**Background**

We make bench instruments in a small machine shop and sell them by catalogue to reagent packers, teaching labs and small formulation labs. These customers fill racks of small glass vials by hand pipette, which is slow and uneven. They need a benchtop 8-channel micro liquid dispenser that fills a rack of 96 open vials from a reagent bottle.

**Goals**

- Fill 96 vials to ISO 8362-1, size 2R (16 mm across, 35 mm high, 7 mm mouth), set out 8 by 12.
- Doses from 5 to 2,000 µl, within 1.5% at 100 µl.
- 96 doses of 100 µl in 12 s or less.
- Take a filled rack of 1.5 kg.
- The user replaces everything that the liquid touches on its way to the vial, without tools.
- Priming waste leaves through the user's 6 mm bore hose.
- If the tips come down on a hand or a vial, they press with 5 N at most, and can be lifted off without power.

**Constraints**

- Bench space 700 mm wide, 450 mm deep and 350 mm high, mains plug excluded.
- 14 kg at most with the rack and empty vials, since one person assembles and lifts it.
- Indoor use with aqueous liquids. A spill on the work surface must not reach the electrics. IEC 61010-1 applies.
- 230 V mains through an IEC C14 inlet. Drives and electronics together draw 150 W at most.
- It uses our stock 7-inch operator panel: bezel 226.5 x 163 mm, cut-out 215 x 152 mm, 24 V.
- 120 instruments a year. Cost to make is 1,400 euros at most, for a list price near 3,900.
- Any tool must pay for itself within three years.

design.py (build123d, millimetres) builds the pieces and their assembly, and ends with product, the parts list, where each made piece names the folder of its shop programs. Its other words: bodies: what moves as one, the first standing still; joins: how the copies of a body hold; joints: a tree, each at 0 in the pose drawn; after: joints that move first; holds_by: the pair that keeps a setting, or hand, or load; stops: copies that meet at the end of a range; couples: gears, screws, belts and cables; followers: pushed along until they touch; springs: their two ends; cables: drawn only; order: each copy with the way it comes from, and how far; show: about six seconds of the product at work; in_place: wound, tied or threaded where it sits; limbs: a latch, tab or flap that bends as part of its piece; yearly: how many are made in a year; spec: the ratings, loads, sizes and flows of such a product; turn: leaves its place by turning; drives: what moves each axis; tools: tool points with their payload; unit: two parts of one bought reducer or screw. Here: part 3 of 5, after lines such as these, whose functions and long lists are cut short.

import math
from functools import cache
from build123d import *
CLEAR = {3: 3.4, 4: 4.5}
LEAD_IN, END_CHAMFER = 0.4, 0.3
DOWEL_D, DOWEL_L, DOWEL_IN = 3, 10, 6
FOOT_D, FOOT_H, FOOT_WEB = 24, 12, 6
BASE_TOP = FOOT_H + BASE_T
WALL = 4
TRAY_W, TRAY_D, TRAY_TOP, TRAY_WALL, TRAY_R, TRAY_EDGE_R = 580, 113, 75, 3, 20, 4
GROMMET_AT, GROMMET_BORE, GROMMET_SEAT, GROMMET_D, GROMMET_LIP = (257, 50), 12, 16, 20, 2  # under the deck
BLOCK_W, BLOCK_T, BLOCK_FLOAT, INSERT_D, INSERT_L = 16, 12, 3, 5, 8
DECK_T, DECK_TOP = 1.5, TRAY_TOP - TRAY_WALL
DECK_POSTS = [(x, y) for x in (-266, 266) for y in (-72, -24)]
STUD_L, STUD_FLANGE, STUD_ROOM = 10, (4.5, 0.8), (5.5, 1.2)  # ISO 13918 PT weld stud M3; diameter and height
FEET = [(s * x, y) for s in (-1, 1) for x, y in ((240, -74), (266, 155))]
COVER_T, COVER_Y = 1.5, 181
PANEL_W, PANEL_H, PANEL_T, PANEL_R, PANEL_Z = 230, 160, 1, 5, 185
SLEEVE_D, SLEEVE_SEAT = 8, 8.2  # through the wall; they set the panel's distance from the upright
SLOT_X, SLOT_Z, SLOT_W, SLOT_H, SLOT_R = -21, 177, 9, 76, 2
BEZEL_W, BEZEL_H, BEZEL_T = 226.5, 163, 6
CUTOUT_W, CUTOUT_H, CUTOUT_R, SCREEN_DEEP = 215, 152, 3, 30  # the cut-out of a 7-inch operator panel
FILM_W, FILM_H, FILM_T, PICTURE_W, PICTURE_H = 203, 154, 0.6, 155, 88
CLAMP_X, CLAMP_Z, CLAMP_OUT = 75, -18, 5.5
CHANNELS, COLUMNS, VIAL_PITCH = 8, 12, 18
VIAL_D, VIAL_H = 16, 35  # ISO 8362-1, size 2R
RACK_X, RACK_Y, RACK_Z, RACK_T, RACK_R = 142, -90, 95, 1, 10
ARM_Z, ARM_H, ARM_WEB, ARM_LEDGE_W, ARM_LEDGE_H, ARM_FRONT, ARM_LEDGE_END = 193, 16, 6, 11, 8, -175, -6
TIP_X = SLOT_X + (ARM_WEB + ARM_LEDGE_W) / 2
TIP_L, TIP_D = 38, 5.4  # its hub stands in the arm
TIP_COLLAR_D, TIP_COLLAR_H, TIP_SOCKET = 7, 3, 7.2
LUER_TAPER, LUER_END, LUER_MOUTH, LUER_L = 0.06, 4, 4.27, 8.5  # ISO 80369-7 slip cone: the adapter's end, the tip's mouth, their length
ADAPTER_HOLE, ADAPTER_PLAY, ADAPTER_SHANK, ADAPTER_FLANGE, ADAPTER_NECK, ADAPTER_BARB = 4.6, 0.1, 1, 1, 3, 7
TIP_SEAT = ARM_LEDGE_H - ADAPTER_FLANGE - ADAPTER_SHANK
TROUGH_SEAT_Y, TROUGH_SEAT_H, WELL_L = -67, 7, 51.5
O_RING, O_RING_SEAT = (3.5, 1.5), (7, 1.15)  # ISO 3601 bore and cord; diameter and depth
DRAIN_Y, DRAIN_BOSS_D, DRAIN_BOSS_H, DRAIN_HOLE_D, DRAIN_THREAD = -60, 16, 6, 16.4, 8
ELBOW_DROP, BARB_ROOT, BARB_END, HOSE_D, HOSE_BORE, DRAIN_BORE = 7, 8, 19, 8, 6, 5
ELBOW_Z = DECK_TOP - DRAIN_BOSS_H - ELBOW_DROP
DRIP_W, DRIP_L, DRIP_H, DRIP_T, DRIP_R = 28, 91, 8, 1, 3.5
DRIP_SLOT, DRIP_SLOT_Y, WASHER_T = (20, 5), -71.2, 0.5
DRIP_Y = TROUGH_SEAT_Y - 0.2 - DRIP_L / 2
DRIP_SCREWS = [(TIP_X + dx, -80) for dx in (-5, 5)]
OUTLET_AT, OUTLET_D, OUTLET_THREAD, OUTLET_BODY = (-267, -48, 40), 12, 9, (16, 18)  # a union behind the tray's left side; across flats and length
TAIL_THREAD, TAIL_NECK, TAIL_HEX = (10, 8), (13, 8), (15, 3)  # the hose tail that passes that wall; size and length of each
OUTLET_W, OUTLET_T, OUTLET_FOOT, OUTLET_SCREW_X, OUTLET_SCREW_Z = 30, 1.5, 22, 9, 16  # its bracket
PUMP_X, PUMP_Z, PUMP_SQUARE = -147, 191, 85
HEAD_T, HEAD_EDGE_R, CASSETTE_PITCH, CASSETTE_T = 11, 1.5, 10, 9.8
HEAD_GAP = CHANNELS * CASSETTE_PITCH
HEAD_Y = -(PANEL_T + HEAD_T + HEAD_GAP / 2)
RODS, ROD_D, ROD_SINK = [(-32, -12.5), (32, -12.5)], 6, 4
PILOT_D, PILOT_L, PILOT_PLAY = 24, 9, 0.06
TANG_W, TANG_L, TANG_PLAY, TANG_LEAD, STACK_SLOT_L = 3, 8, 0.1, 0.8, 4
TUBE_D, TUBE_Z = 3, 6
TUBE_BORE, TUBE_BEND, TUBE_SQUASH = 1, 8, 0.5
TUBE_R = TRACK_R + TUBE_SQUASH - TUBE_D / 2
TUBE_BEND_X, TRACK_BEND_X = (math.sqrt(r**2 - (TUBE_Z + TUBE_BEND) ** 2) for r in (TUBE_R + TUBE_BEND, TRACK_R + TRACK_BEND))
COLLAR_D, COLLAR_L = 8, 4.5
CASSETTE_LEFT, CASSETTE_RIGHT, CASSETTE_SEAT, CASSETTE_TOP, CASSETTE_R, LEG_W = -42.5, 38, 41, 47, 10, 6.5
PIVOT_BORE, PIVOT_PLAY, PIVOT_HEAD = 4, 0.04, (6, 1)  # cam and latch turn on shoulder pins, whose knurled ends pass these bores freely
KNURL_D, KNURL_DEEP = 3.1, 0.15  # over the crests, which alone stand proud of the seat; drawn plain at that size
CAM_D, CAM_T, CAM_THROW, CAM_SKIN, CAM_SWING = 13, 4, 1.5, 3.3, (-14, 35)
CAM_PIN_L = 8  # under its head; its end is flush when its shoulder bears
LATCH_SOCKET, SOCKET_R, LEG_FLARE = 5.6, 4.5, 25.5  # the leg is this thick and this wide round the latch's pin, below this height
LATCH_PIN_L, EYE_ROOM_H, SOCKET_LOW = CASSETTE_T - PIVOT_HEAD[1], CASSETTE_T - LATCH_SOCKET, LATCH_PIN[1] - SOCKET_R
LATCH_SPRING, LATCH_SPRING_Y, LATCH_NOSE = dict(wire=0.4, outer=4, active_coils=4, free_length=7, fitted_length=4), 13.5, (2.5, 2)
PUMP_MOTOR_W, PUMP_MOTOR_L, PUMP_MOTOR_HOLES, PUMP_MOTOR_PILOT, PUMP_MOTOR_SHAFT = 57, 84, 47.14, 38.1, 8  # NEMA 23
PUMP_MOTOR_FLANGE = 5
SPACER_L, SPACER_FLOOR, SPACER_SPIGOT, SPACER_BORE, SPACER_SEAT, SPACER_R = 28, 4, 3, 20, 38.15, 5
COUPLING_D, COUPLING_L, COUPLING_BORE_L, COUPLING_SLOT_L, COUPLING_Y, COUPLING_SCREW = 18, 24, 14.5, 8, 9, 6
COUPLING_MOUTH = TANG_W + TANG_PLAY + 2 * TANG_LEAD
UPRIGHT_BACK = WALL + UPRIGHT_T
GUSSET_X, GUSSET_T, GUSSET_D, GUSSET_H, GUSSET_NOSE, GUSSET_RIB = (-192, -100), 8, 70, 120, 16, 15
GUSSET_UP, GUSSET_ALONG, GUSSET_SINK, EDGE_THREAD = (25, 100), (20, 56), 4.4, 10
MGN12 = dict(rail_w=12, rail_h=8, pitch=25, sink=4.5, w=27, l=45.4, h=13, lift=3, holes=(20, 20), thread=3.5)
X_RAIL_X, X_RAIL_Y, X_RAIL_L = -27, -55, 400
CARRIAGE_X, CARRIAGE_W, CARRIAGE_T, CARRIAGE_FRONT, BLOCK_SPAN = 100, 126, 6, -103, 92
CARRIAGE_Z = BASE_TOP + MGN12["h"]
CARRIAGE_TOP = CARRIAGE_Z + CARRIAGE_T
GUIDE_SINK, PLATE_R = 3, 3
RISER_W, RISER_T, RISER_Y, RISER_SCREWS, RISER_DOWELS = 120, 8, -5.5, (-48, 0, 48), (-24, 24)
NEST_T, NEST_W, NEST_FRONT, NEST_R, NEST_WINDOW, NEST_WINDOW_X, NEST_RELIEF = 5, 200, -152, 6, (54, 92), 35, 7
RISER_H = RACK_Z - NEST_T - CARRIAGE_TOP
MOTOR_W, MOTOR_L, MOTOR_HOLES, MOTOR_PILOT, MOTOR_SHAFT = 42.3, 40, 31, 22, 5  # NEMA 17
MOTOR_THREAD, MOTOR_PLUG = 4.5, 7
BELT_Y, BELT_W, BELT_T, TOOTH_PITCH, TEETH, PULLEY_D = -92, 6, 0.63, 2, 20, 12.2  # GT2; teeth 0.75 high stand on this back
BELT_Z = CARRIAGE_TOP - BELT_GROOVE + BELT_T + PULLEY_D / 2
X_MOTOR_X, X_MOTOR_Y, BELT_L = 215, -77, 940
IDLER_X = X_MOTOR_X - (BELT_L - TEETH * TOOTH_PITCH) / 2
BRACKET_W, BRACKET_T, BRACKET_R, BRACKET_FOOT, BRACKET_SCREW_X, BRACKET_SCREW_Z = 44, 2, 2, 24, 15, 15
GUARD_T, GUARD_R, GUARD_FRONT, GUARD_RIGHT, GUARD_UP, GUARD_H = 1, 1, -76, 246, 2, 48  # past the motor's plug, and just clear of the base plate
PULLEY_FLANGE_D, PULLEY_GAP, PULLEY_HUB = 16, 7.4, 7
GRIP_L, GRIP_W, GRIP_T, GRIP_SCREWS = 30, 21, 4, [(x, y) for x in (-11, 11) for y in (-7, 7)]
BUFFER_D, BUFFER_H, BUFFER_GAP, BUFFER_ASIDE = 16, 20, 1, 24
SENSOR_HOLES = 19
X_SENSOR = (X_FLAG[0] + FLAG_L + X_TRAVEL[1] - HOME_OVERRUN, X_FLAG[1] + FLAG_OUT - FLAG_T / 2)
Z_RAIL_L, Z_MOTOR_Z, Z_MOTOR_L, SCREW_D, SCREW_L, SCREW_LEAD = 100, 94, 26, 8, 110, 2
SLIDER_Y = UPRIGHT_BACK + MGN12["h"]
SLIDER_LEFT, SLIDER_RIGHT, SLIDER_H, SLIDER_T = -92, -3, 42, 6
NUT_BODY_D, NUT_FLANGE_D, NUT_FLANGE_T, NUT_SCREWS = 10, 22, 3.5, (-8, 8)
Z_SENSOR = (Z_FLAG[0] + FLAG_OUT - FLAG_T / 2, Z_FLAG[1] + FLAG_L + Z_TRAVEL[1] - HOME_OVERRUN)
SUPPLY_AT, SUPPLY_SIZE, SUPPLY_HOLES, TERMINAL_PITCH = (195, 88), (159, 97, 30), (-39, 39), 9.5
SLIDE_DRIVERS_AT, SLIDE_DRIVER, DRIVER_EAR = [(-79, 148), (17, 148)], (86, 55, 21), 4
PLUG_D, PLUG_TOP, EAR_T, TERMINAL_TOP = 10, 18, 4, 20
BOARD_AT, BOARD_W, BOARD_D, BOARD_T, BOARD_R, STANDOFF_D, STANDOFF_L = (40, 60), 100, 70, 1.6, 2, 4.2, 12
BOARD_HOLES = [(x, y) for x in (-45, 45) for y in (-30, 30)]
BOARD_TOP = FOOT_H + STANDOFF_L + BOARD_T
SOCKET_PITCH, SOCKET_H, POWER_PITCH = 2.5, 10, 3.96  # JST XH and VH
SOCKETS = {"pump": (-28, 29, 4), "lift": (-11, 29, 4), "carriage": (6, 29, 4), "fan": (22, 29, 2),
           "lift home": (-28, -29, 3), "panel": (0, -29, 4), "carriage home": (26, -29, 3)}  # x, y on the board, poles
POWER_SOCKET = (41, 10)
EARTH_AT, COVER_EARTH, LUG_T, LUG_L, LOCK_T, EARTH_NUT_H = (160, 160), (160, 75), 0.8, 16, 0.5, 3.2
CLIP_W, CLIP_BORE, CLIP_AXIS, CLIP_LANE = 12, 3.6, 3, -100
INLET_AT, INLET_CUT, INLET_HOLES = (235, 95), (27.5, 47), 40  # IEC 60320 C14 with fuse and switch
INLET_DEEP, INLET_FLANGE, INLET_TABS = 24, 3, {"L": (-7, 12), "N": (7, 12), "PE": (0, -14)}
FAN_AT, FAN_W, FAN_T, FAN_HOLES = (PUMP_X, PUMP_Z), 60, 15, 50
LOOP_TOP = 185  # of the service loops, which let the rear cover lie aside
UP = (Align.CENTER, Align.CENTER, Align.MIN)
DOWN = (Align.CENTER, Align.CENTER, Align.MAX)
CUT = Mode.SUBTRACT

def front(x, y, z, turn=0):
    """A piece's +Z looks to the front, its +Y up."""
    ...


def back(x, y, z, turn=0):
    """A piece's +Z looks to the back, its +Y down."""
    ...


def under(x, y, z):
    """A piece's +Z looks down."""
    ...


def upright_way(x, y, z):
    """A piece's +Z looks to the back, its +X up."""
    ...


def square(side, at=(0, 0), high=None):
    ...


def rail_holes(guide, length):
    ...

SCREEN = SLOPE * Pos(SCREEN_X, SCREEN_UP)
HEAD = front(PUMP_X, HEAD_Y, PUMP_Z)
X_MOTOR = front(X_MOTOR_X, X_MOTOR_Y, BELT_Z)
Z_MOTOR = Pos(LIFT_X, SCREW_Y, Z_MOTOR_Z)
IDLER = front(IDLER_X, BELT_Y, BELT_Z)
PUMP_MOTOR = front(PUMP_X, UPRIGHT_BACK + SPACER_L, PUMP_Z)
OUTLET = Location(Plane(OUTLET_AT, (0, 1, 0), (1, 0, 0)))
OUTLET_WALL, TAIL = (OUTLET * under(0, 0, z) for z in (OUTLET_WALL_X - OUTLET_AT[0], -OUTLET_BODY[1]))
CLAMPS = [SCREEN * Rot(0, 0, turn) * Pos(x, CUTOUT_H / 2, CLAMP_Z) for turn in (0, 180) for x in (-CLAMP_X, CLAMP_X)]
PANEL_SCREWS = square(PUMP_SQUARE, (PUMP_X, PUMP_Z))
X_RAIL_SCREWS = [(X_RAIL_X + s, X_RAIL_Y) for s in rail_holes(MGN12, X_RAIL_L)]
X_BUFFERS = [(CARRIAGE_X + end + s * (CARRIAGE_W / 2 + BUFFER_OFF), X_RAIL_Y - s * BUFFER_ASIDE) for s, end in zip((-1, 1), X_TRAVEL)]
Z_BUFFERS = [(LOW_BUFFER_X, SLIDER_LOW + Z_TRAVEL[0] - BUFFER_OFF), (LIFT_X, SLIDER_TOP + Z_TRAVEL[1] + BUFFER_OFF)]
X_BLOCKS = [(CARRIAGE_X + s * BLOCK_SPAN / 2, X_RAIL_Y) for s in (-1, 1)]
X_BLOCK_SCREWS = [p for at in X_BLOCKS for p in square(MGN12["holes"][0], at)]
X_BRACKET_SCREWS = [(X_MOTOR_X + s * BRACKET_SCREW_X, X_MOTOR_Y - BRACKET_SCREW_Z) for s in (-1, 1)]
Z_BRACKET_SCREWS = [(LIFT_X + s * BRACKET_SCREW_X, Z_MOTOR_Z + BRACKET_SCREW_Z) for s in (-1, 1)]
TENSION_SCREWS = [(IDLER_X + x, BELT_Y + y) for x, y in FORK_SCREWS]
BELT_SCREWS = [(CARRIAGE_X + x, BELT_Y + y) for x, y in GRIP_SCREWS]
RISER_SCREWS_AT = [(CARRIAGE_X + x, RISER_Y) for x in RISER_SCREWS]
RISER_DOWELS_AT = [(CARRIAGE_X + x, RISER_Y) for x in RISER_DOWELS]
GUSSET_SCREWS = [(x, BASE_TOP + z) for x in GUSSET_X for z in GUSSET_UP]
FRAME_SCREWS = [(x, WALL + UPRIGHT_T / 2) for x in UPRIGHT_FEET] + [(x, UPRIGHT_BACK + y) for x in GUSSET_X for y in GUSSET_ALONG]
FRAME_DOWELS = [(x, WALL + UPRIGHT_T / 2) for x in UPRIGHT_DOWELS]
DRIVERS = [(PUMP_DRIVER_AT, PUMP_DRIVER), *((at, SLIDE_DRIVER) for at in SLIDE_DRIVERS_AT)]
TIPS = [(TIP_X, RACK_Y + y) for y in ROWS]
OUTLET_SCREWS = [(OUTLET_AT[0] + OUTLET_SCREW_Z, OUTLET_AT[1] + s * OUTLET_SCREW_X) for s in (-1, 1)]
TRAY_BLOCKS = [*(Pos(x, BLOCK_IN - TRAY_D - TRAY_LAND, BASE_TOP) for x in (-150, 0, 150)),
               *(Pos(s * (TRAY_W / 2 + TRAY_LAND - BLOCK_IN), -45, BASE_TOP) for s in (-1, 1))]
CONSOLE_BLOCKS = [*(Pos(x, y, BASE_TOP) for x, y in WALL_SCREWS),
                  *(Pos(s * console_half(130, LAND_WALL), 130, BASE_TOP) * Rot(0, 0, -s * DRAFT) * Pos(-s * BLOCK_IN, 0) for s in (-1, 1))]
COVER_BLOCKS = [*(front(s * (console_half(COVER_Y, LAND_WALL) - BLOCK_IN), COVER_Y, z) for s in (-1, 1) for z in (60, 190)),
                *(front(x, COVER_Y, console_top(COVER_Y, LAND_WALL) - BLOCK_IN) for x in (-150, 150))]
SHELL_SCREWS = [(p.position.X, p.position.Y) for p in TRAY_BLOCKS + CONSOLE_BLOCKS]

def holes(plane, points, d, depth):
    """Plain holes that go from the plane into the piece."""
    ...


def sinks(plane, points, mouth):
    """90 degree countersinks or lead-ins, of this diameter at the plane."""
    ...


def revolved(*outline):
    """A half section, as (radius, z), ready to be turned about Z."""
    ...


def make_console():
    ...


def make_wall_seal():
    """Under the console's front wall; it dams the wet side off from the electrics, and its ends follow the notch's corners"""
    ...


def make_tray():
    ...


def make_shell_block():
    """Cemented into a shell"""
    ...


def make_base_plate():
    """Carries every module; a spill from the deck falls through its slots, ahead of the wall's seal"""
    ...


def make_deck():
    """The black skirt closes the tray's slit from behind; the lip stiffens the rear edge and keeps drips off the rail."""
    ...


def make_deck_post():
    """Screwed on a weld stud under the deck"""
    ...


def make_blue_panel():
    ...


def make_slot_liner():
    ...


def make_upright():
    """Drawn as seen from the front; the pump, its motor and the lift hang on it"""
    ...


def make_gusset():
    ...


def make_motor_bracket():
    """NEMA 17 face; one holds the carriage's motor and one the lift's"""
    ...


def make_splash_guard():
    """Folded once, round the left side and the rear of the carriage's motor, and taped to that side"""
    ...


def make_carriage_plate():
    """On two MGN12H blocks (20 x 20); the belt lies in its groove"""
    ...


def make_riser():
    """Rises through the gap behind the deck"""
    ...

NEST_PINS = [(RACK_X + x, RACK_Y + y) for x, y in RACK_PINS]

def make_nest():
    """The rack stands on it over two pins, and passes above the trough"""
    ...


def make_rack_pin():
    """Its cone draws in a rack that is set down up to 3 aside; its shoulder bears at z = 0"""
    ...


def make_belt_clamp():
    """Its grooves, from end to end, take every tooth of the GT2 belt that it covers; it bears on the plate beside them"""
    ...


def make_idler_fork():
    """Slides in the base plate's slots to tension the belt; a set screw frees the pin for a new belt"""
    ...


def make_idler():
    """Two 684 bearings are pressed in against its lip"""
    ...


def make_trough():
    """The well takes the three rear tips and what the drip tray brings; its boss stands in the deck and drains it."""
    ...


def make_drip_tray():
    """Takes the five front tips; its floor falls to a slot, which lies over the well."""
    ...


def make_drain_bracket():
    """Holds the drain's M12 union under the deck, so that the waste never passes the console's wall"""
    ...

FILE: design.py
def pivot_pin(length, seat):
    """Its head bears at z = 0; its shoulder stops on the cassette, so that all of the knurl lies in the seat."""
    with BuildPart() as pin:
        Cylinder(KNURL_D / 2, length, align=UP)
        chamfer(pin.edges().sort_by(Axis.Z)[-1], END_CHAMFER)
        Cylinder((PIVOT_BORE - PIVOT_PLAY) / 2, length - seat, align=UP)
        Cylinder(PIVOT_HEAD[0] / 2, PIVOT_HEAD[1], align=DOWN)
    return pin.part


@cache
def make_cam_pin():
    return pivot_pin(CAM_PIN_L, CAM_SKIN)


@cache
def make_latch_pin():
    return pivot_pin(LATCH_PIN_L, LATCH_SOCKET)


@cache
def make_latch_spring():
    return make_ring(LATCH_SPRING["outer"] - 2 * LATCH_SPRING["wire"], LATCH_SPRING["outer"], LATCH_SPRING["fitted_length"])


@cache
def make_motor_spacer():
    """NEMA 23 seat at the rear, z = 0; a spigot at the front centres it on the pump's axis"""
    with BuildPart() as spacer:
        with BuildSketch():
            RectangleRounded(PUMP_MOTOR_W, PUMP_MOTOR_W, SPACER_R)
        extrude(amount=SPACER_L)
        with Locations((0, 0, SPACER_L)):
            Cylinder((PILOT_D - PILOT_PLAY) / 2, SPACER_SPIGOT, align=UP)
        chamfer(spacer.edges().group_by(Axis.Z)[-1], LEAD_IN)
        holes(Plane.YX, [(0, 0)], SPACER_BORE, SPACER_L + SPACER_SPIGOT)
        holes(Plane.YX, [(0, 0)], SPACER_SEAT, SPACER_L - SPACER_FLOOR)
        sinks(Plane.YX, [(0, 0)], SPACER_SEAT + 2 * LEAD_IN)
        holes(Plane.YX, square(PUMP_MOTOR_HOLES), CLEAR[4], SPACER_L)
    return spacer.part


@cache
def make_coupling():
    """A set screw holds it on the flat of the motor's shaft; its slot drives the rotor's tang"""
    with BuildPart() as coupling:
        Cylinder(COUPLING_D / 2, COUPLING_L, align=UP)
        chamfer(coupling.edges().filter_by(GeomType.CIRCLE), LEAD_IN)
        holes(Plane.YX, [(0, 0)], PUMP_MOTOR_SHAFT, COUPLING_BORE_L)
        sinks(Plane.YX, [(0, 0)], PUMP_MOTOR_SHAFT + 2 * LEAD_IN)
        with Locations((0, 0, COUPLING_L)):
            Box(COUPLING_D, TANG_W + TANG_PLAY, COUPLING_SLOT_L, align=DOWN, mode=CUT)
            Box(COUPLING_D, COUPLING_MOUTH / math.sqrt(2), COUPLING_MOUTH / math.sqrt(2), rotation=(45, 0, 0), mode=CUT)
        holes(Plane.ZX.offset(COUPLING_D / 2), [(COUPLING_SCREW, 0)], 4, COUPLING_D / 2)
    return coupling.part


@cache
def make_controller():
    """The bare board: 5 V supply, microcontroller, RS-485, step and direction outputs, fan switch"""
    with BuildPart() as board:
        with BuildSketch():
            RectangleRounded(BOARD_W, BOARD_D, BOARD_R)
        extrude(amount=BOARD_T)
        holes(Plane.XY.offset(BOARD_T), BOARD_HOLES, 3.2, BOARD_T)
        holes(Plane.XY.offset(BOARD_T), [(POWER_SOCKET[0], POWER_SOCKET[1] + s * POWER_PITCH / 2) for s in (-1, 1)], 1.7, BOARD_T)
    return board.part


# ================================================================ standard parts
def hex_socket(z, across, depth):
    with BuildSketch(Plane.XY.offset(z)) as socket:
        RegularPolygon(across / 2, 6, major_radius=False)
    return dict(to_extrude=socket.sketch, amount=-depth, mode=CUT)


def shank(d, length):
    return [(0, -length), (0.39 * d, -length), (d / 2, 0.12 * d - length), (d / 2, 0)]


@cache
def make_cap_screw(d, length):
    r = {3: 5.5, 4: 7}[d] / 2
    with BuildPart() as screw:
        revolve(revolved(*shank(d, length), (r, 0), (r, 0.9 * d), (0.9 * r, d), (0, d)), Axis.Z)
        extrude(**hex_socket(d, {3: 2.5, 4: 3}[d], 0.55 * d))
    return screw.part


def domed(d, length, r, rim, crown, high):
    with BuildSketch(Plane.XZ) as half:
        with BuildLine():
            Polyline((crown, high), (0, high), *shank(d, length), (r, 0), (r, rim))
            RadiusArc((r, rim), (crown, high), -1.1 * r)
        make_face()
    return half.sketch


@cache
def make_button_screw(d, length):
    with BuildPart() as screw:
        revolve(domed(d, length, 0.95 * d, 0.08 * d, 0.39 * d, 0.55 * d), Axis.Z)
        extrude(**hex_socket(0.55 * d, {3: 2, 4: 2.5}[d], 0.33 * d))
    return screw.part


@cache
def make_pan_screw(d, length):
    r, high = {3: (2.8, 2.4), 4: (4, 3.1)}[d]
    with BuildPart() as screw:
        revolve(domed(d, length, r, 0.43 * high, 0.6 * r, high), Axis.Z)
        with Locations((0, 0, high)), PolarLocations(0, 2, angular_range=180):
            Box(r, 0.22 * d, 0.55 * high, align=DOWN, mode=CUT)
    return screw.part


@cache
def make_set_screw(d, length):
    with BuildPart() as screw:
        revolve(revolved(*shank(d, length), (0, 0)), Axis.Z)
        extrude(**hex_socket(0, d / 2, 0.39 * length))
    return screw.part


@cache
def make_thumb_screw():
    with BuildPart() as screw:
        revolve(revolved(*shank(3, 8), (3, 0), (3, 1.5), (4.6, 1.5), (5, 1.9), (5, 4.1), (4.6, 4.5), (0, 4.5)), Axis.Z)
        with Locations((0, 0, 1.5)), PolarLocations(5.1, 24):
            Cylinder(0.35, 3, align=UP, mode=CUT)
    return screw.part


@cache
def make_nut(d, across, high):
    with BuildPart() as nut:
        with BuildSketch():
            RegularPolygon(across / 2, 6, major_radius=False)
            Circle(d / 2, mode=CUT)
        extrude(amount=high)
    return nut.part


@cache
def make_lock_nut(d, across, high, overall):
    with BuildPart() as nut:
        add(make_nut(d, across, high))
        add(make_ring(d, 0.94 * across, overall))
    return nut.part


@cache
def make_ring(bore, outside, high):
    with BuildPart() as ring:
        revolve(revolved((bore / 2, 0), (outside / 2, 0), (outside / 2, high), (bore / 2, high)), Axis.Z)
    return ring.part


@cache
def make_lock_washer():
    with BuildPart() as washer:
        add(make_ring(4.3, 8, LOCK_T))
        with PolarLocations(4, 8):
            Box(2, 1, LOCK_T, align=UP, mode=CUT)
    return washer.part


@cache
def make_pin(d, length):
    with BuildPart() as pin:
        Cylinder(d / 2, length, align=UP)
        chamfer(pin.edges().filter_by(GeomType.CIRCLE), d / 10)
    return pin.part


@cache
def make_insert():
    with BuildPart() as insert:
        Cylinder(INSERT_D / 2, INSERT_L, align=DOWN)
        Hole(2)
    return insert.part


@cache
def make_stud(d, length):
    with BuildPart() as stud:
        Cylinder(d / 2, length, align=UP)
        chamfer(stud.edges().sort_by(Axis.Z)[-1], 0.12 * d)
    return stud.part


@cache
def make_weld_stud():
    with BuildPart() as stud:
        add(make_stud(3, STUD_L))
        Cylinder(STUD_FLANGE[0] / 2, STUD_FLANGE[1], align=UP)
    return stud.part


@cache
def make_clinch_nut():
    with BuildPart() as nut:
        revolve(revolved((1.5, -0.9), (2.1, -0.9), (2.1, 0), (3.15, 0), (3.15, 1.5), (1.5, 1.5)), Axis.Z)
    return nut.part


@cache
def make_foot():
    with BuildPart() as foot:
        revolve(revolved((2.2, 0), (FOOT_D / 2, 0), (FOOT_D / 2 - 2, FOOT_H), (5, FOOT_H), (5, FOOT_WEB), (2.2, FOOT_WEB)), Axis.Z)
    return foot.part

@cache
def make_grommet(wall):
    """The wall lies from z = 0 downward."""
    bore, seat, rim = GROMMET_BORE / 2, GROMMET_SEAT / 2, GROMMET_D / 2
    with BuildPart() as grommet:
        revolve(revolved((bore, -wall - GROMMET_LIP), (seat - 0.5, -wall - GROMMET_LIP), (seat + 0.7, -wall), (seat, -wall), (seat, 0), (rim, 0),
                         (seat, GROMMET_LIP), (bore, GROMMET_LIP)), Axis.Z)
    return grommet.part


@cache
def make_cable_clip():
    """The lead passes along X."""
    with BuildPart() as clip:
        Box(CLIP_W, CLIP_W, 1, align=UP)
        Box(5, 2 * CLIP_AXIS, 2 * CLIP_AXIS, align=UP)
        holes(Plane.YZ.offset(CLIP_W / 2), [(0, CLIP_AXIS)], CLIP_BORE, CLIP_W)
    return clip.part


@cache
def make_o_ring(bore, cord):
    with BuildPart() as ring:
        Torus((bore + cord) / 2, cord / 2)
    return ring.part


# ================================================================ bought units
def rail_section(guide, play=0.0):
    with BuildSketch(Plane.YZ) as section:
        with Locations((0, -play)):
            Rectangle(guide["rail_w"] + 2 * play, guide["rail_h"] + 2 * play, align=(Align.CENTER, Align.MIN))
        with Locations(*((s * guide["rail_w"] / 2, guide["rail_h"] - 2.3) for s in (-1, 1))):
            Circle(1.1 - play, mode=CUT)
    return section.sketch


def make_rail(guide, length):
    points = [(x, 0) for x in rail_holes(guide, length)]
    with BuildPart() as rail:
        extrude(rail_section(guide), amount=length / 2, both=True)
        holes(Plane.XY.offset(guide["rail_h"]), points, 3.5, guide["rail_h"])
        holes(Plane.XY.offset(guide["rail_h"]), points, 6, guide["sink"])
    return rail.part


def guide_holes(guide):
    return square(guide["holes"][0], high=guide["holes"][1])


def make_guide_block(guide):
    with BuildPart() as block:
        with Locations((0, 0, guide["lift"])):
            Box(guide["l"] - 12, guide["w"], guide["h"] - guide["lift"], align=UP)
            Box(guide["l"], guide["w"] - 1, guide["h"] - guide["lift"] - 0.5, align=UP)
        extrude(rail_section(guide, 0.03), amount=guide["l"], both=True, mode=CUT)
        holes(Plane.XY.offset(guide["h"]), guide_holes(guide), 3, guide["thread"])
    return block.part


def make_stepper(wide, long, pilot, shaft_d, hole_square):
    """The case, behind its face at z = 0, with the keyed plug on its +X side."""
    with BuildPart() as motor:
        with BuildSketch() as cap:
            Rectangle(wide, wide)
            chamfer(cap.vertices(), 3)
        extrude(amount=-long)
        if wide > MOTOR_W:
            with Locations((0, 0, -PUMP_MOTOR_FLANGE)), Locations(*square(wide)):
                Box(19, 19, long, align=DOWN, mode=CUT)
            holes(Plane.XY, square(hole_square), 5, PUMP_MOTOR_FLANGE)
        else:
            with Locations((0, 0, -8)), Locations(*square(wide)):
                Box(8, 8, long - 18, rotation=(0, 0, 45), align=DOWN, mode=CUT)
            holes(Plane.XY, square(hole_square), 3, MOTOR_THREAD)
        Cylinder(pilot / 2, 1.6, align=UP)
        holes(Plane.XY.offset(1.6), [(0, 0)], shaft_d + 0.06, long - 3.4)
        with Locations((wide / 2, 0, 5 - long)):
            Box(2 * MOTOR_PLUG, 16, 7)
    return motor.part


def make_motor_shaft(d, inside, outside, flat):
    with BuildPart() as shaft:
        with Locations((0, 0, 5 - inside)):
            Cylinder(d / 2, inside - 5 + outside, align=UP)
        chamfer(shaft.edges().sort_by(Axis.Z)[-1], LEAD_IN)
        if flat:
            with Locations((0, d / 2 - 0.5, outside)):
                Box(d, d, flat, align=(Align.CENTER, Align.MIN, Align.MAX), mode=CUT)
    return shaft.part


@cache
def make_lead_nut():
    """The flange's top is z = 0; the sprung second half hangs below."""
    with BuildPart() as nut:
        revolve(revolved((SCREW_D / 2 + 0.03, -16), (5, -16), (5, -NUT_FLANGE_T), (NUT_FLANGE_D / 2, -NUT_FLANGE_T), (NUT_FLANGE_D / 2, 0),
                         (NUT_BODY_D / 2, 0), (NUT_BODY_D / 2, 9), (SCREW_D / 2 + 0.03, 9)), Axis.Z)
        holes(Plane.XY, [(x, 0) for x in NUT_SCREWS], 3.5, NUT_FLANGE_T)
    return nut.part


PULLEY_SCREW_Z = -(PULLEY_GAP + PULLEY_HUB) / 2


@cache
def make_pulley():
    """The belt's middle is z = 0; the hub lies toward the motor."""
    with BuildPart() as pulley:
        with BuildSketch():
            Circle(PULLEY_D / 2)
            with PolarLocations(PULLEY_D / 2 - 0.15, TEETH):
                Circle(0.6, mode=CUT)
        extrude(amount=PULLEY_GAP / 2, both=True)
        with Locations((0, 0, PULLEY_GAP / 2)):
            Cylinder(PULLEY_FLANGE_D / 2, 1.5, align=UP)
        with Locations((0, 0, PULLEY_SCREW_Z)):
            Cylinder(PULLEY_FLANGE_D / 2, PULLEY_HUB)
        Hole(MOTOR_SHAFT / 2)
        holes(Plane.ZX.offset(PULLEY_FLANGE_D / 2), [(PULLEY_SCREW_Z, 0)], 3, PULLEY_FLANGE_D / 2)
        holes(Plane.YZ.offset(PULLEY_FLANGE_D / 2), [(0, PULLEY_SCREW_Z)], 3, PULLEY_FLANGE_D / 2)
    return pulley.part


@cache
def make_belt():
    with BuildPart() as belt:
        with BuildSketch():
            SlotCenterToCenter(X_MOTOR_X - IDLER_X, PULLEY_D + 2 * BELT_T)
            SlotCenterToCenter(X_MOTOR_X - IDLER_X, PULLEY_D, mode=CUT)
        extrude(amount=BELT_W / 2, both=True)
    return belt.part


@cache
def make_fork_sensor():
    """The flag passes along X; the moulded-on lead leaves at the foot of its +X side."""
    with BuildPart() as sensor:
        with BuildSketch():
            SlotOverall(SENSOR_HOLES + 6.4, 6.4, rotation=90)
        extrude(amount=3)
        Box(6.4, 13, 15, align=UP)
        with Locations((0, 0, 6)):
            Box(7, 5, 10, align=UP, mode=CUT)
        with Locations((3.2, 0, 0.5)):
            Box(7, 9, 5, align=(Align.MIN, Align.CENTER, Align.MIN))
        holes(Plane.XY.offset(3), [(0, s * SENSOR_HOLES / 2) for s in (-1, 1)], 3.2, 3)
    return sensor.part


@cache
def make_pump_tube():
    """The length of a two-stop tube that lies between its collars; it is drawn round, though the rollers press it shut"""
    touch = Vector(TUBE_BEND_X, TUBE_Z + TUBE_BEND).normalized() * TUBE_R
    start = CASSETTE_LEFT - COLLAR_L
    with BuildPart() as tube:
        with BuildLine() as path:
            Line((start, TUBE_Z), (-TUBE_BEND_X, TUBE_Z))
            RadiusArc((-TUBE_BEND_X, TUBE_Z), (-touch.X, touch.Y), -TUBE_BEND)
            ThreePointArc((-touch.X, touch.Y), (0, TUBE_R), touch)
            RadiusArc(touch, (TUBE_BEND_X, TUBE_Z), -TUBE_BEND)
            Line((TUBE_BEND_X, TUBE_Z), (CASSETTE_SEAT + COLLAR_L, TUBE_Z))
        with BuildSketch(Plane.YZ.offset(start)):
            with Locations((TUBE_Z, 0)):
                Circle(TUBE_D / 2)
                Circle(TUBE_BORE / 2, mode=CUT)
        sweep(path=path.wire())
    return tube.part


@cache
def make_tip():
    """The collar's top, with the mouth of its Luer cone, is z = 0."""
    with BuildPart() as tip:
        revolve(revolved((0.25, -TIP_L), (0.55, -TIP_L), (1.6, -TIP_L + 14), (TIP_D / 2, -LUER_L), (TIP_D / 2, -TIP_COLLAR_H), (TIP_COLLAR_D / 2, -TIP_COLLAR_H),
                         (TIP_COLLAR_D / 2, 0), (LUER_MOUTH / 2, 0), ((LUER_MOUTH - LUER_TAPER * LUER_L) / 2, -LUER_L), (1.2, -TIP_L + 14)), Axis.Z)
    return tip.part


@cache
def make_tip_adapter():
    """A Luer cone for the tip, below z = 0; a flange, and a barb for the tube."""
    r, brim = (LUER_END + LUER_TAPER * LUER_L) / 2, ADAPTER_SHANK + ADAPTER_FLANGE
    root, top = brim + ADAPTER_NECK, brim + ADAPTER_BARB
    with BuildPart() as adapter:
        revolve(revolved((0.4, -LUER_L), (LUER_END / 2, -LUER_L), (r, 0), (r, ADAPTER_SHANK), (TIP_COLLAR_D / 2, ADAPTER_SHANK), (TIP_COLLAR_D / 2, brim), (1.8, brim),
                         (1.8, root), (0.7, root), (0.7, top - 2), (0.9, top - 2), (0.6, top), (0.4, top)), Axis.Z)
    return adapter.part


@cache
def make_vial():
    r = VIAL_D / 2
    with BuildPart() as vial:
        with BuildSketch(Plane.XZ) as half:
            Polygon((0, 0), (r, 0), (r, 24), (5.25, 27.5), (5.25, VIAL_H - 3.6), (6.5, VIAL_H - 3.6), (6.5, VIAL_H), (3.5, VIAL_H),
                    (3.5, 27.5), (r - 1, 23.5), (r - 1, 0.8), (0, 0.8), align=None)
            fillet([v for v in half.vertices() if v.X > r - 0.1], 1.5)
            fillet([v for v in half.vertices() if v.X > 6 and v.Y > VIAL_H - 4], 0.8)
        revolve(axis=Axis.Z)
    return vial.part


@cache
def make_hose_barb():
    """A stem for the drain hose, from z = 0, with the shoulder against which the hose is pushed."""
    stem = HOSE_BORE / 2 + 0.2
    with BuildPart() as barb:
        revolve(revolved((0, 0), (HOSE_D / 2, 0), (HOSE_D / 2, BARB_ROOT), (stem, BARB_ROOT), (stem, BARB_END - 5), (stem + 0.5, BARB_END - 5),
                         (stem - 0.2, BARB_END), (0, BARB_END)), Axis.Z)
    return barb.part


@cache
def make_drain_elbow():
    """Its thread goes up from z = 0, its barb toward -X."""
    outlet = Location(Plane((0, 0, -ELBOW_DROP), z_dir=(-1, 0, 0)))
    with BuildPart() as elbow:
        Cylinder(DRAIN_THREAD / 2, DRAIN_THREAD, align=UP)
        Cylinder(DRAIN_THREAD / 2 + 2, ELBOW_DROP + 5, align=DOWN)
        with Locations(outlet):
            add(make_hose_barb())
            Cylinder(DRAIN_BORE / 2, BARB_END, align=UP, mode=CUT)
        holes(Plane.XY.offset(DRAIN_THREAD), [(0, 0)], DRAIN_BORE + 0.5, DRAIN_THREAD + ELBOW_DROP + 3)
    return elbow.part


@cache
def make_drain_union():
    """Its body bears at z = 0; a barb below, and a thread above for the hose tail."""
    across, long = OUTLET_BODY
    with BuildPart() as union:
        add(make_nut(DRAIN_BORE, across, long))
        Cylinder(OUTLET_D / 2, OUTLET_THREAD, align=DOWN)
        with Locations(under(0, 0, -3)):
            add(make_hose_barb())
        Hole(DRAIN_BORE / 2)
        holes(Plane.XY.offset(long), [(0, 0)], TAIL_THREAD[0], TAIL_THREAD[1] + 1)
    return union.part


@cache
def make_hose_tail():
    """Screwed in from outside until it seals at z = 0; its neck fills the grommet, and hexagon and barb stand clear of the wall"""
    with BuildPart() as tail:
        Cylinder(TAIL_THREAD[0] / 2, TAIL_THREAD[1], align=DOWN)
        Cylinder(TAIL_NECK[0] / 2, TAIL_NECK[1], align=UP)
        chamfer(tail.edges().filter_by(GeomType.CIRCLE).group_by(Axis.Z)[1].sort_by(SortBy.RADIUS)[-1], (TAIL_NECK[0] - GROMMET_BORE) / 2)
        with Locations((0, 0, TAIL_NECK[1])):
            add(make_nut(DRAIN_BORE, *TAIL_HEX))
        with Locations((0, 0, TAIL_NECK[1] + TAIL_HEX[1] - BARB_ROOT)):
            add(make_hose_barb())
        Hole(DRAIN_BORE / 2)
    return tail.part


@cache
def make_screen_case():
    """The bezel's back, on the console, is z = 0."""
    with BuildPart() as case:
        with BuildSketch():
            RectangleRounded(BEZEL_W, BEZEL_H, 2.5)
        extrude(amount=BEZEL_T)
        with BuildSketch(Plane.XZ):
            for s in (-1, 1):
                Polygon(*[(s * (FILM_W / 2 + 1), BEZEL_T), (s * (BEZEL_W / 2 + 1), BEZEL_T - 2.5), (s * (BEZEL_W / 2 + 1), BEZEL_T)][::s], align=None)
        extrude(amount=BEZEL_H, both=True, mode=CUT)
        with BuildSketch():
            RectangleRounded(CUTOUT_W - 1, CUTOUT_H - 1, CUTOUT_R)
        extrude(amount=-SCREEN_DEEP)
        with Locations((0, 0, BEZEL_T)):
            Box(FILM_W, FILM_H, FILM_T, align=DOWN, mode=CUT)
            Box(PICTURE_W, PICTURE_H, 4 * FILM_T, align=DOWN, mode=CUT)
        with Locations(*((x, y, CLAMP_Z) for x, y in square(2 * CLAMP_X, high=CUTOUT_H - 1))):
            Box(8.2, 8, 4, mode=CUT)
        with Locations((-60, -45, -SCREEN_DEEP)):
            Box(32, 14, 12, align=DOWN)
    return case.part


@cache
def make_screen_film():
    with BuildPart() as film:
        Box(FILM_W, FILM_H, FILM_T, align=DOWN)
        Box(PICTURE_W, PICTURE_H, FILM_T, align=DOWN, mode=CUT)
    return film.part


@cache
def make_screen_glass():
    with BuildPart() as glass:
        Box(PICTURE_W, PICTURE_H, 2 * FILM_T, align=UP)
    return glass.part


@cache
def make_screen_clamp():
    """Its tongue stands in the case; a screw through it bears on the console."""
    with BuildPart() as clamp:
        with Locations((0, -0.5)):
            Box(12, CLAMP_OUT + 5, 8, align=(Align.CENTER, Align.MIN, Align.CENTER))
            Box(8, 3.8, 4, align=(Align.CENTER, Align.MAX, Align.CENTER))
        holes(Plane.XY.offset(4), [(0, CLAMP_OUT)], 4, 8)
    return clamp.part


TERMINALS = {name: (-SUPPLY_SIZE[0] / 2 + 7, (3 - k) * TERMINAL_PITCH) for k, name in enumerate(("L", "N", "PE", "0a", "0b", "24a", "24b"))}


@cache
def make_supply():
    long, wide, high = SUPPLY_SIZE
    with BuildPart() as supply:
        Box(long, wide, high, align=UP)
        with Locations((-long / 2, 0, TERMINAL_TOP)):
            Box(30, wide, high, align=UP, mode=CUT)
        with Locations((-long / 2 + 7, 0, TERMINAL_TOP)), GridLocations(0, TERMINAL_PITCH, 1, len(TERMINALS) + 1):
            Box(13, 1.2, 6, align=UP)
        with Locations((10, 0, high)), GridLocations(9, 0, 12, 1):
            Box(4, 70, 1, align=DOWN, mode=CUT)
        holes(Plane.XY.reverse(), [(x, 0) for x in SUPPLY_HOLES], 3, 5)
    return supply.part


@cache
def make_driver(long, wide, high):
    """A stepper driver on its heat sink, with a signal plug and a power plug at its front."""
    with BuildPart() as driver:
        Box(long, wide, EAR_T, align=UP)
        Box(long - 4 * DRIVER_EAR, wide, high, align=UP)
        with Locations(*((s * long / 5, -wide / 2, PLUG_TOP) for s in (-1, 1))):
            Box(long / 3, PLUG_D, 12, align=(Align.CENTER, Align.MAX, Align.MAX))
        holes(Plane.XY.offset(EAR_T), [(s * (long / 2 - DRIVER_EAR), 0) for s in (-1, 1)], 3.5, EAR_T)
    return driver.part


@cache
def make_socket(poles, pitch=SOCKET_PITCH):
    """A keyed header with its plug in it."""
    with BuildPart() as socket:
        Box((poles + 1) * pitch, 2.3 * pitch, SOCKET_H - 3, align=UP)
        Box(poles * pitch + 0.8, 1.6 * pitch, SOCKET_H, align=UP)
    return socket.part


@cache
def make_inlet():
    """Its flange bears at z = 0; rocker above, fuse drawer between, appliance inlet below."""
    with BuildPart() as inlet:
        with BuildSketch():
            RectangleRounded(INLET_CUT[0] + 4, INLET_CUT[1] + 8, 2)
            SlotOverall(INLET_HOLES + 9, 14)
        extrude(amount=INLET_FLANGE)
        with BuildSketch():
            RectangleRounded(*INLET_CUT, 1)
        extrude(amount=-INLET_DEEP)
        with BuildSketch(Plane.XY.offset(INLET_FLANGE)):
            Polygon((-12, -5), (-12, -16), (-7, -21), (7, -21), (12, -16), (12, -5), align=None)
        extrude(amount=-16, mode=CUT)
        with Locations((-7, -11, INLET_FLANGE - 16), (7, -11, INLET_FLANGE - 16), (0, -15, INLET_FLANGE - 16)):
            Box(2, 4, 13, align=UP)
        with Locations((0, 16, INLET_FLANGE)):
            Box(19, 12, 4, rotation=(0, 8, 0))
        with Locations((0, 2, INLET_FLANGE)):
            Box(22, 8, 1, align=UP)
        with Locations(*((x, y, -INLET_DEEP) for x, y in INLET_TABS.values())):
            Box(4, 7, 8, align=DOWN)
        holes(Plane.XY.offset(INLET_FLANGE), [(s * INLET_HOLES / 2, 0) for s in (-1, 1)], CLEAR[3], INLET_FLANGE)
    return inlet.part


@cache
def make_fan():
    with BuildPart() as fan:
        with BuildSketch():
            RectangleRounded(FAN_W, FAN_W, 4)
            Circle(FAN_W / 2 - 1.5, mode=CUT)
        extrude(amount=FAN_T)
        Cylinder(12, FAN_T - 1, align=UP)
        with PolarLocations(0, 2, start_angle=45, angular_range=180):
            Box(FAN_W, 3, 2, align=UP)
        with Locations((0, 0, 8)), PolarLocations(19, 7):
            Box(16, 13, 1, rotation=(35, 0, 0))
        holes(Plane.XY.offset(FAN_T), square(FAN_HOLES), 4.3, FAN_T)
    return fan.part


@cache
def make_earth_lug():
    with BuildPart() as lug:
        with BuildSketch():
            Circle(4.5)
            Rectangle(LUG_L, 5, align=(Align.MIN, Align.CENTER))
            Circle(2.15, mode=CUT)
        extrude(amount=LUG_T)
        with Locations((LUG_L, 0)):
            Box(7, 5, 4, align=(Align.MAX, Align.CENTER, Align.MIN))
    return lug.part


# ================================================================ leads and tubes
def lead(d, finish, *corners):
    """A fixed lead along straight runs, with a bend of four diameters at each corner."""
    points = [Vector(c) for c in corners]
    ways = [(b - a).normalized() for a, b in zip(points, points[1:])]
    through = [(points[0], ways[0])]
    for corner, before, after in zip(points[1:], ways, ways[1:]):
        cut = 4 * d * math.tan(math.radians(before.get_angle(after)) / 2)
        through += [(corner - before * cut, before), (corner + after * cut, after)]
    through.append((points[-1], ways[-1]))
    kept = [p for p, last in zip(through, [None, *through]) if not last or (p[0] - last[0]).length > 0.5]
    return {"d": d, "finish": finish, "through": [["frame", list(p), list(way)] for p, way in kept]}


def arch(d, finish, start, end, high):
    """A lead from one upright terminal to another, running level at this height."""
    return lead(d, finish, start, (*start[:2], high), (*end[:2], high), end)


def terminal(name, aside=0):
    x, y = TERMINALS[name]
    return SUPPLY_AT[0] + x + aside, SUPPLY_AT[1] + y, BASE_TOP + TERMINAL_TOP


def socket_top(name):
    return BOARD_AT[0] + SOCKETS[name][0], BOARD_AT[1] + SOCKETS[name][1], BOARD_TOP + SOCKET_H


def driver_plug(k, side, aside=0):
    """On driver k: side -1 is the signal plug, 1 the plug for supply and motor."""
    (x, y), (long, wide, _) = DRIVERS[k]
    return x + side * long / 5 + aside, y - (wide + PLUG_D) / 2, BASE_TOP + PLUG_TOP


def inlet_tab(name):
    x, z = INLET_TABS[name]
    return INLET_AT[0] - x, COVER_Y + COVER_T - INLET_DEEP - 8, INLET_AT[1] + z


def lug_end(place):
    return tuple((place * Pos(LUG_L, 0, 2)).position)


# The incoming earth has a nut of its own; the leads to the supply and the rear cover lie over it, under a second nut
SECOND_TIER = LUG_T + LOCK_T + EARTH_NUT_H
EARTH_LUGS = [*(Pos(*EARTH_AT, BASE_TOP + z) * Rot(0, 0, turn) for z, turn in ((0, 0), (SECOND_TIER, 180), (SECOND_TIER + LUG_T, -45))),
              front(COVER_EARTH[0], COVER_Y, COVER_EARTH[1], -90)]
EARTH_NUTS = [EARTH_LUGS[k] * Pos(0, 0, LUG_T) for k in (0, 2, 3)]
FAN_LEAD_Z = FAN_AT[1] - 15
CLIPS = [Pos(220, X_SENSOR[1], BASE_TOP), Pos(170, socket_top("carriage home")[1], BASE_TOP),
         *(upright_way(CLIP_LANE, UPRIGHT_BACK, z) for z in (175, 215)), front(-95, COVER_Y, FAN_LEAD_Z)]


def wiring():
    cables = []
    for name, finish in (("L", "brown plastic"), ("N", "blue plastic")):
        (x, y, z), end = inlet_tab(name), terminal(name)
        cables.append(lead(2.5, finish, (x, y, z), (x, end[1], z), (x, end[1], LOOP_TOP), (x - 40, end[1], LOOP_TOP), (x - 40, end[1], 90), (*end[:2], 90), end))
    earth, tab, lugs = "green-yellow plastic", inlet_tab("PE"), [lug_end(p) for p in EARTH_LUGS]
    # the incoming earth has the most slack, so that it is the last to be strained
    cables.append(lead(2.5, earth, tab, (tab[0], 130, tab[2]), (tab[0], 130, LOOP_TOP + 30), (265, 145, LOOP_TOP + 30), (265, *lugs[0][1:]), lugs[0]))
    end = terminal("PE")
    cables.append(lead(2.5, earth, lugs[1], (104, *lugs[1][1:]), (104, 146, 62), (*end[:2], 62), end))
    x, y, z = lugs[2]
    cables.append(lead(2.5, earth, lugs[2], (x + 7, y - 7, z), (x + 18, y + 4, 40), (x + 18, 160, LOOP_TOP), (130, 165, LOOP_TOP), (130, lugs[3][1], 38),
                       (*lugs[3][:2], 38), lugs[3]))
    power = (BOARD_AT[0] + POWER_SOCKET[0], BOARD_AT[1] + POWER_SOCKET[1], BOARD_TOP + SOCKET_H)
    for rail, finish, s in (("24", "red plastic", 1), ("0", "black plastic", -1)):
        cables.append(arch(2, finish, terminal(rail + "b", -3), (power[0], power[1] - s * POWER_PITCH / 2, power[2]), 54))
        for k, (screw, aside) in enumerate((("a", 3), ("a", -3), ("b", 3))):
            cables.append(arch(2, finish, terminal(rail + screw, aside), driver_plug(k, 1, -7 + 2 * s), 78 - 6 * k + 1.5 * s))
    for k, name in enumerate(("pump", "lift", "carriage")):
        cables.append(arch(3, "#8f9296 plastic", socket_top(name), driver_plug(k, -1), 58 - 4 * k + 28 * (k == 0)))
    motor, plug = "black rubber", lambda place, wide, long: tuple((place * Pos(wide / 2 + MOTOR_PLUG, 0, 5 - long)).position)
    start, end = driver_plug(0, 1, 8), plug(PUMP_MOTOR, PUMP_MOTOR_W, PUMP_MOTOR_L)
    cables.append(lead(5, motor, start, (*start[:2], 105), (end[0] + 24, end[1], 140), (end[0] + 24, *end[1:]), end))
    start, end = driver_plug(1, 1, 6), plug(Z_MOTOR, MOTOR_W, Z_MOTOR_L)
    cables.append(lead(4, motor, start, (*start[:2], 94), (end[0] + 18, 78, 94), (end[0] + 18, *end[1:]), end))
    # the carriage's two leads rise to their grommet, so that drips run away from it
    gate, upper, lower = GROMMET_AT[0], GROMMET_AT[1] + 2.5, GROMMET_AT[1] - 2.5
    start, end = driver_plug(2, 1, 6), plug(X_MOTOR, MOTOR_W, MOTOR_L)
    cables.append(lead(3.5, motor, start, (*start[:2], 88), (100, 60, 88), (100, 28, upper), (gate, 28, upper), (gate + 0.5, -12, upper), (gate + 0.5, *end[1:]), end))
    start, (x, y), z = socket_top("carriage home"), X_SENSOR, BASE_TOP + CLIP_AXIS
    cables.append(lead(3, "#8f9296 plastic", start, (*start[:2], 50), (92, start[1], 50), (120, start[1], z), (195, start[1], z), (230, start[1], lower),
                       (gate, start[1], lower), (gate, -16, lower), (gate, y, z), (x + 10.2, y, z)))
    start, (x, z), y = socket_top("lift home"), Z_SENSOR, UPRIGHT_BACK + CLIP_AXIS
    cables.append(lead(3, "#8f9296 plastic", start, (*start[:2], 110), (start[0], 72, 150), (CLIP_LANE, 72, 150), (CLIP_LANE, y, 150),
                       (CLIP_LANE, y, z + 26), (x, y, z + 26), (x, y, z + 10.2)))
    start, port = socket_top("panel"), lambda out: tuple((SCREEN * Pos(-60, -45, -SCREEN_DEEP - 12 - out)).position)
    cables.append(lead(5, "#8f9296 plastic", start, (*start[:2], 105), (start[0], 140, 150), (port(60)[0] - 30, 165, 100), port(60), port(0)))
    start, end = socket_top("fan"), (FAN_AT[0] + FAN_W / 2, COVER_Y - CLIP_AXIS, FAN_LEAD_Z)
    for finish, s in (("red plastic", -1), ("black plastic", 1)):
        x, z = start[0] + s * SOCKET_PITCH / 2, end[2] + s
        cables.append(lead(1.5, finish, (x, *start[1:]), (x, start[1], 100), (x - 30, 120, LOOP_TOP), (-10, 165 + s, LOOP_TOP), (-10 + s, end[1], 90 + s),
                           (-55 + s, end[1], 90 + s), (-55 + s, end[1], z), (*end[:2], z)))
    return cables


def tubing():
    """Each outlet tube arches from its cassette to its tip; the inlet tubes are slung once round the head."""
    silicone, tubes = "#dde2e6 plastic", []
    on_head = lambda x, y, z, way: ["frame", [PUMP_X + x, y, PUMP_Z + z], list(way)]
    barb = ARM_Z + ARM_LEDGE_H + ADAPTER_NECK
    for k, (tip_x, tip_y) in enumerate(TIPS):
        y, right, left = HEAD_Y - (k - (CHANNELS - 1) / 2) * CASSETTE_PITCH, CASSETTE_SEAT + COLLAR_L, CASSETTE_LEFT - COLLAR_L
        crest, aside = barb + (37 if k == 0 else 29 - k / 2), (tip_y - y) / 80
        tubes.append([on_head(right, y, TUBE_Z, (1, 0, 0)), on_head(right + 22, y + 12 * aside, TUBE_Z + 7 - k / 2, (1, aside, 0.7)),
                      ["lift", [tip_x - 26, tip_y - 6 * aside, crest], [1, aside / 2, 0]], ["lift", [tip_x, tip_y, barb], [0, 0, -1]]])
        lane, layer = -4 - 3.2 * (k % 3), 3.2 * (k // 3)
        tubes.append([on_head(left, y, TUBE_Z, (-1, 0, 0)), on_head(left - 14, y, -9, (0, 0, -1)), on_head(left, y, -24, (1, 0, 0)),
                      on_head(-25, (y + 3 * lane) / 4 - 14, -27, (1, 0.3, 0)), on_head(34, lane - 12, -29 - layer, (1, 0.4, 0.3)),
                      on_head(52 + layer, lane, 2, (0, 0, 1)), on_head(44 + 0.7 * layer, lane, 27 + 0.7 * layer, (-1, 0, 1)),
                      on_head(22, lane, 31 + layer, (-1, 0, 0)), on_head(-38, lane, 28 + layer, (-1, 0, -0.1)),
                      on_head(-88 - 6 * (k % 3), lane - 6 - 2 * (k % 3), -20 + 1.5 * layer + 7 * (k % 3), (-1, -0.2, -0.8))])
    return [{"d": TUBE_D, "finish": silicone, "through": way} for way in tubes]


def drain_hose():
    """Polyurethane, stiff enough to stay above the carriage; it never rises on its way from the well to the union."""
    x, y, z = OUTLET_AT
    return lead(HOSE_D, "#dde2e6 plastic", (TIP_X - BARB_ROOT, DRAIN_Y, ELBOW_Z), (-70, DRAIN_Y, ELBOW_Z), (x + 30, y, z), (x + 3 + BARB_ROOT, y, z))


# ================================================================ assembly
if __name__ == "__main__":
    guide_block, flip, across, radial = make_guide_block(MGN12), Rot(180, 0, 0), Rot(0, 90, 0), Rot(-90, 0, 0)
    blocks, ends = TRAY_BLOCKS + CONSOLE_BLOCKS + COVER_BLOCKS, [HEAD, HEAD * flip]
    coupling, pulley = front(PUMP_X, COUPLING_Y + COUPLING_L, PUMP_Z), front(X_MOTOR_X, BELT_Y, BELT_Z)
    ledge_z, slider_back, cover_back, deck_under = ARM_Z + ARM_LEDGE_H, SLIDER_Y + SLIDER_T, COVER_Y + COVER_T, DECK_TOP - DECK_T
    drip_z, tip_z, rod_seat = DECK_TOP + TROUGH_SEAT_H, ARM_Z + TIP_SEAT, HEAD_GAP / 2 + HEAD_T - ROD_SINK
    assembly = Compound(children=[
        Pos(0, 0, FOOT_H) * make_base_plate(),  # Base plate-1
        *[under(x, y, FOOT_H) * make_foot() for x, y in FEET],  # Foot
        *[under(x, y, FOOT_H - FOOT_WEB) * make_button_screw(4, 10) for x, y in FEET],  # Foot screw
        Pos() * make_console(),  # Console-1
        Pos() * make_tray(),  # Tray-1
        *[p * make_shell_block() for p in blocks],  # Shell block
        *[p * flip * make_insert() for p in blocks],  # Insert
        *[under(x, y, FOOT_H) * make_button_screw(4, 10) for x, y in SHELL_SCREWS],  # Shell screw
        Pos(0, WALL / 2, BASE_TOP) * make_wall_seal(),  # Wall seal-1
        front(GROMMET_AT[0], 0, GROMMET_AT[1]) * make_grommet(WALL),  # Grommet-1
        front(0, 0, 0) * make_blue_panel(),  # Blue panel-1
        front(SLOT_X, -PANEL_T, SLOT_Z) * make_slot_liner(),  # Slot liner-1
        *[back(x, 0, z) * make_ring(4.3, SLEEVE_D, WALL) for x, z in PANEL_SCREWS],  # Panel sleeve
        *[front(x, -PANEL_T, z) * make_pan_screw(4, 12) for x, z in PANEL_SCREWS],  # Panel screw
        SCREEN * make_screen_case(),  # Touch panel-1
        SCREEN * Pos(0, 0, BEZEL_T) * make_screen_film(),  # Touch film-1
        SCREEN * Pos(0, 0, BEZEL_T - 4 * FILM_T) * make_screen_glass(),  # Display-1
        *[p * make_screen_clamp() for p in CLAMPS],  # Screen clamp
        *[p * Pos(0, CLAMP_OUT, -WALL - 20 - CLAMP_Z) * flip * make_pan_screw(4, 20) for p in CLAMPS],  # Clamp screw
        Pos(0, 0, deck_under) * make_deck(),  # Deck-1
        *[under(x, y, deck_under) * make_weld_stud() for x, y in DECK_POSTS],  # Deck stud
        *[Pos(x, y, BASE_TOP) * make_deck_post() for x, y in DECK_POSTS],  # Deck post
        *[under(x, y, FOOT_H) * make_button_screw(3, 10) for x, y in DECK_POSTS],  # Deck screw
        *[under(x, y, deck_under) * make_clinch_nut() for x, y in DRIP_SCREWS],  # Deck nut
        Pos(0, 0, DECK_TOP) * make_trough(),  # Trough-1
        *[Pos(x, y, drip_z - O_RING_SEAT[1] / 2) * make_o_ring(*O_RING) for x, y in DRIP_SCREWS],  # Trough seal
        Pos(TIP_X, DRIP_Y, drip_z) * make_drip_tray(),  # Drip tray-1
        *[Pos(x, y, drip_z + DRIP_T) * make_ring(3.2, 7, WASHER_T) for x, y in DRIP_SCREWS],  # Sealing washer
        *[Pos(x, y, drip_z + DRIP_T + WASHER_T) * make_pan_screw(3, 12) for x, y in DRIP_SCREWS],  # Trough screw
        Pos(TIP_X, DRAIN_Y, DECK_TOP - DRAIN_BOSS_H) * make_drain_elbow(),  # Drain elbow-1
        OUTLET * make_drain_bracket(),  # Drain bracket-1
        *[Pos(x, y, BASE_TOP + OUTLET_T) * make_button_screw(4, 6) for x, y in OUTLET_SCREWS],  # Drain bracket screw
        OUTLET * flip * make_drain_union(),  # Drain union-1
        OUTLET * Pos(0, 0, OUTLET_T) * make_nut(OUTLET_D, 18, 6),  # Union nut-1
        OUTLET_WALL * make_grommet(TRAY_WALL),  # Drain grommet-1
        TAIL * make_hose_tail(),  # Hose tail-1
        front(0, UPRIGHT_BACK, 0) * make_upright(),  # Upright-1
        *[Location(Plane.YZ.shift_origin((0, UPRIGHT_BACK, BASE_TOP)).offset(x - GUSSET_T / 2)) * make_gusset() for x in GUSSET_X],  # Gusset
        *[front(x, WALL + GUSSET_SINK, z) * make_cap_screw(4, 12) for x, z in GUSSET_SCREWS],  # Gusset screw
        *[under(x, y, FOOT_H) * make_button_screw(4, 12) for x, y in FRAME_SCREWS],  # Frame screw

        *[Pos(x, y, BASE_TOP + DOWEL_IN - DOWEL_L) * make_pin(DOWEL_D, DOWEL_L) for x, y in FRAME_DOWELS],  # Frame dowel
        Pos(X_RAIL_X, X_RAIL_Y, BASE_TOP) * make_rail(MGN12, X_RAIL_L),  # Carriage rail-1
        *[Pos(x, y, BASE_TOP) * guide_block for x, y in X_BLOCKS],  # Carriage block
        *[Pos(x, y, BASE_TOP + MGN12["rail_h"] - MGN12["sink"]) * make_cap_screw(3, 8) for x, y in X_RAIL_SCREWS],  # Carriage rail screw
        *[Pos(x, y, BASE_TOP) * make_ring(4.2, BUFFER_D, BUFFER_H) for x, y in X_BUFFERS],  # Buffer
        *[back(x, UPRIGHT_BACK, z) * make_ring(4.2, BUFFER_D, BUFFER_H) for x, z in Z_BUFFERS],  # Buffer
        *[Pos(x, y, BASE_TOP + BUFFER_H) * make_button_screw(4, 25) for x, y in X_BUFFERS],  # Buffer screw
        *[back(x, UPRIGHT_BACK + BUFFER_H, z) * make_button_screw(4, 25) for x, z in Z_BUFFERS],  # Buffer screw
        Pos(0, 0, CARRIAGE_Z) * make_carriage_plate(),  # Carriage plate-1
        *[Pos(x, y, CARRIAGE_TOP - GUIDE_SINK) * make_cap_screw(3, 6) for x, y in X_BLOCK_SCREWS],  # Carriage screw
        front(CARRIAGE_X, RISER_Y, CARRIAGE_TOP + RISER_H / 2) * make_riser(),  # Riser-1
        *[under(x, y, CARRIAGE_Z) * make_cap_screw(4, 12) for x, y in RISER_SCREWS_AT],  # Riser screw
        *[Pos(x, y, z) * make_pin(DOWEL_D, DOWEL_L) for z in (CARRIAGE_TOP + DOWEL_IN - DOWEL_L, RACK_Z - NEST_T - DOWEL_IN) for x, y in RISER_DOWELS_AT],  # Riser dowel
        Pos(0, 0, RACK_Z - NEST_T) * make_nest(),  # Nest-1
        *[Pos(x, y, RACK_Z) * make_button_screw(4, 12) for x, y in RISER_SCREWS_AT],  # Nest screw
        *[Pos(x, y, RACK_Z) * make_rack_pin() for x, y in NEST_PINS],  # Rack pin
        under(CARRIAGE_X, BELT_Y, CARRIAGE_TOP + GRIP_T) * make_belt_clamp(),  # Belt clamp-1
        *[Pos(x, y, CARRIAGE_TOP + GRIP_T) * make_cap_screw(3, 10) for x, y in BELT_SCREWS],  # Belt screw
        front((X_MOTOR_X + IDLER_X) / 2, BELT_Y, BELT_Z) * make_belt(),  # Belt-1
        *[p * make_motor_bracket() for p in (X_MOTOR, Z_MOTOR)],  # Motor bracket
        *[Pos(x, y, BASE_TOP + BRACKET_T) * make_button_screw(4, 6) for x, y in X_BRACKET_SCREWS],  # Carriage bracket screw
        *[back(x, UPRIGHT_BACK + BRACKET_T, z) * make_button_screw(4, 8) for x, z in Z_BRACKET_SCREWS],  # Lift bracket screw
        *[p * Pos(x, y, BRACKET_T) * make_cap_screw(3, 6) for p in (X_MOTOR, Z_MOTOR) for x, y in square(MOTOR_HOLES)],  # Motor screw
        X_MOTOR * make_stepper(MOTOR_W, MOTOR_L, MOTOR_PILOT, MOTOR_SHAFT, MOTOR_HOLES),  # Carriage motor-1
        X_MOTOR * make_motor_shaft(MOTOR_SHAFT, MOTOR_L, 24, 20),  # Carriage motor shaft-1
        Pos(0, 0, BASE_TOP + GUARD_UP) * make_splash_guard(),  # Splash guard-1
        pulley * make_pulley(),  # Pulley-1
        pulley * Pos(0, MOTOR_SHAFT / 2 - 0.5 + 5, PULLEY_SCREW_Z) * radial * make_set_screw(3, 5),  # Pulley screw-1
        pulley * Pos(MOTOR_SHAFT / 2 + 5, 0, PULLEY_SCREW_Z) * across * make_set_screw(3, 5),  # Pulley screw-2
        Pos(IDLER_X, BELT_Y, BASE_TOP) * make_idler_fork(),  # Idler fork-1
        *[under(x, y, FOOT_H) * make_button_screw(4, 12) for x, y in TENSION_SCREWS],  # Tension screw
        IDLER * make_idler(),  # Idler-1
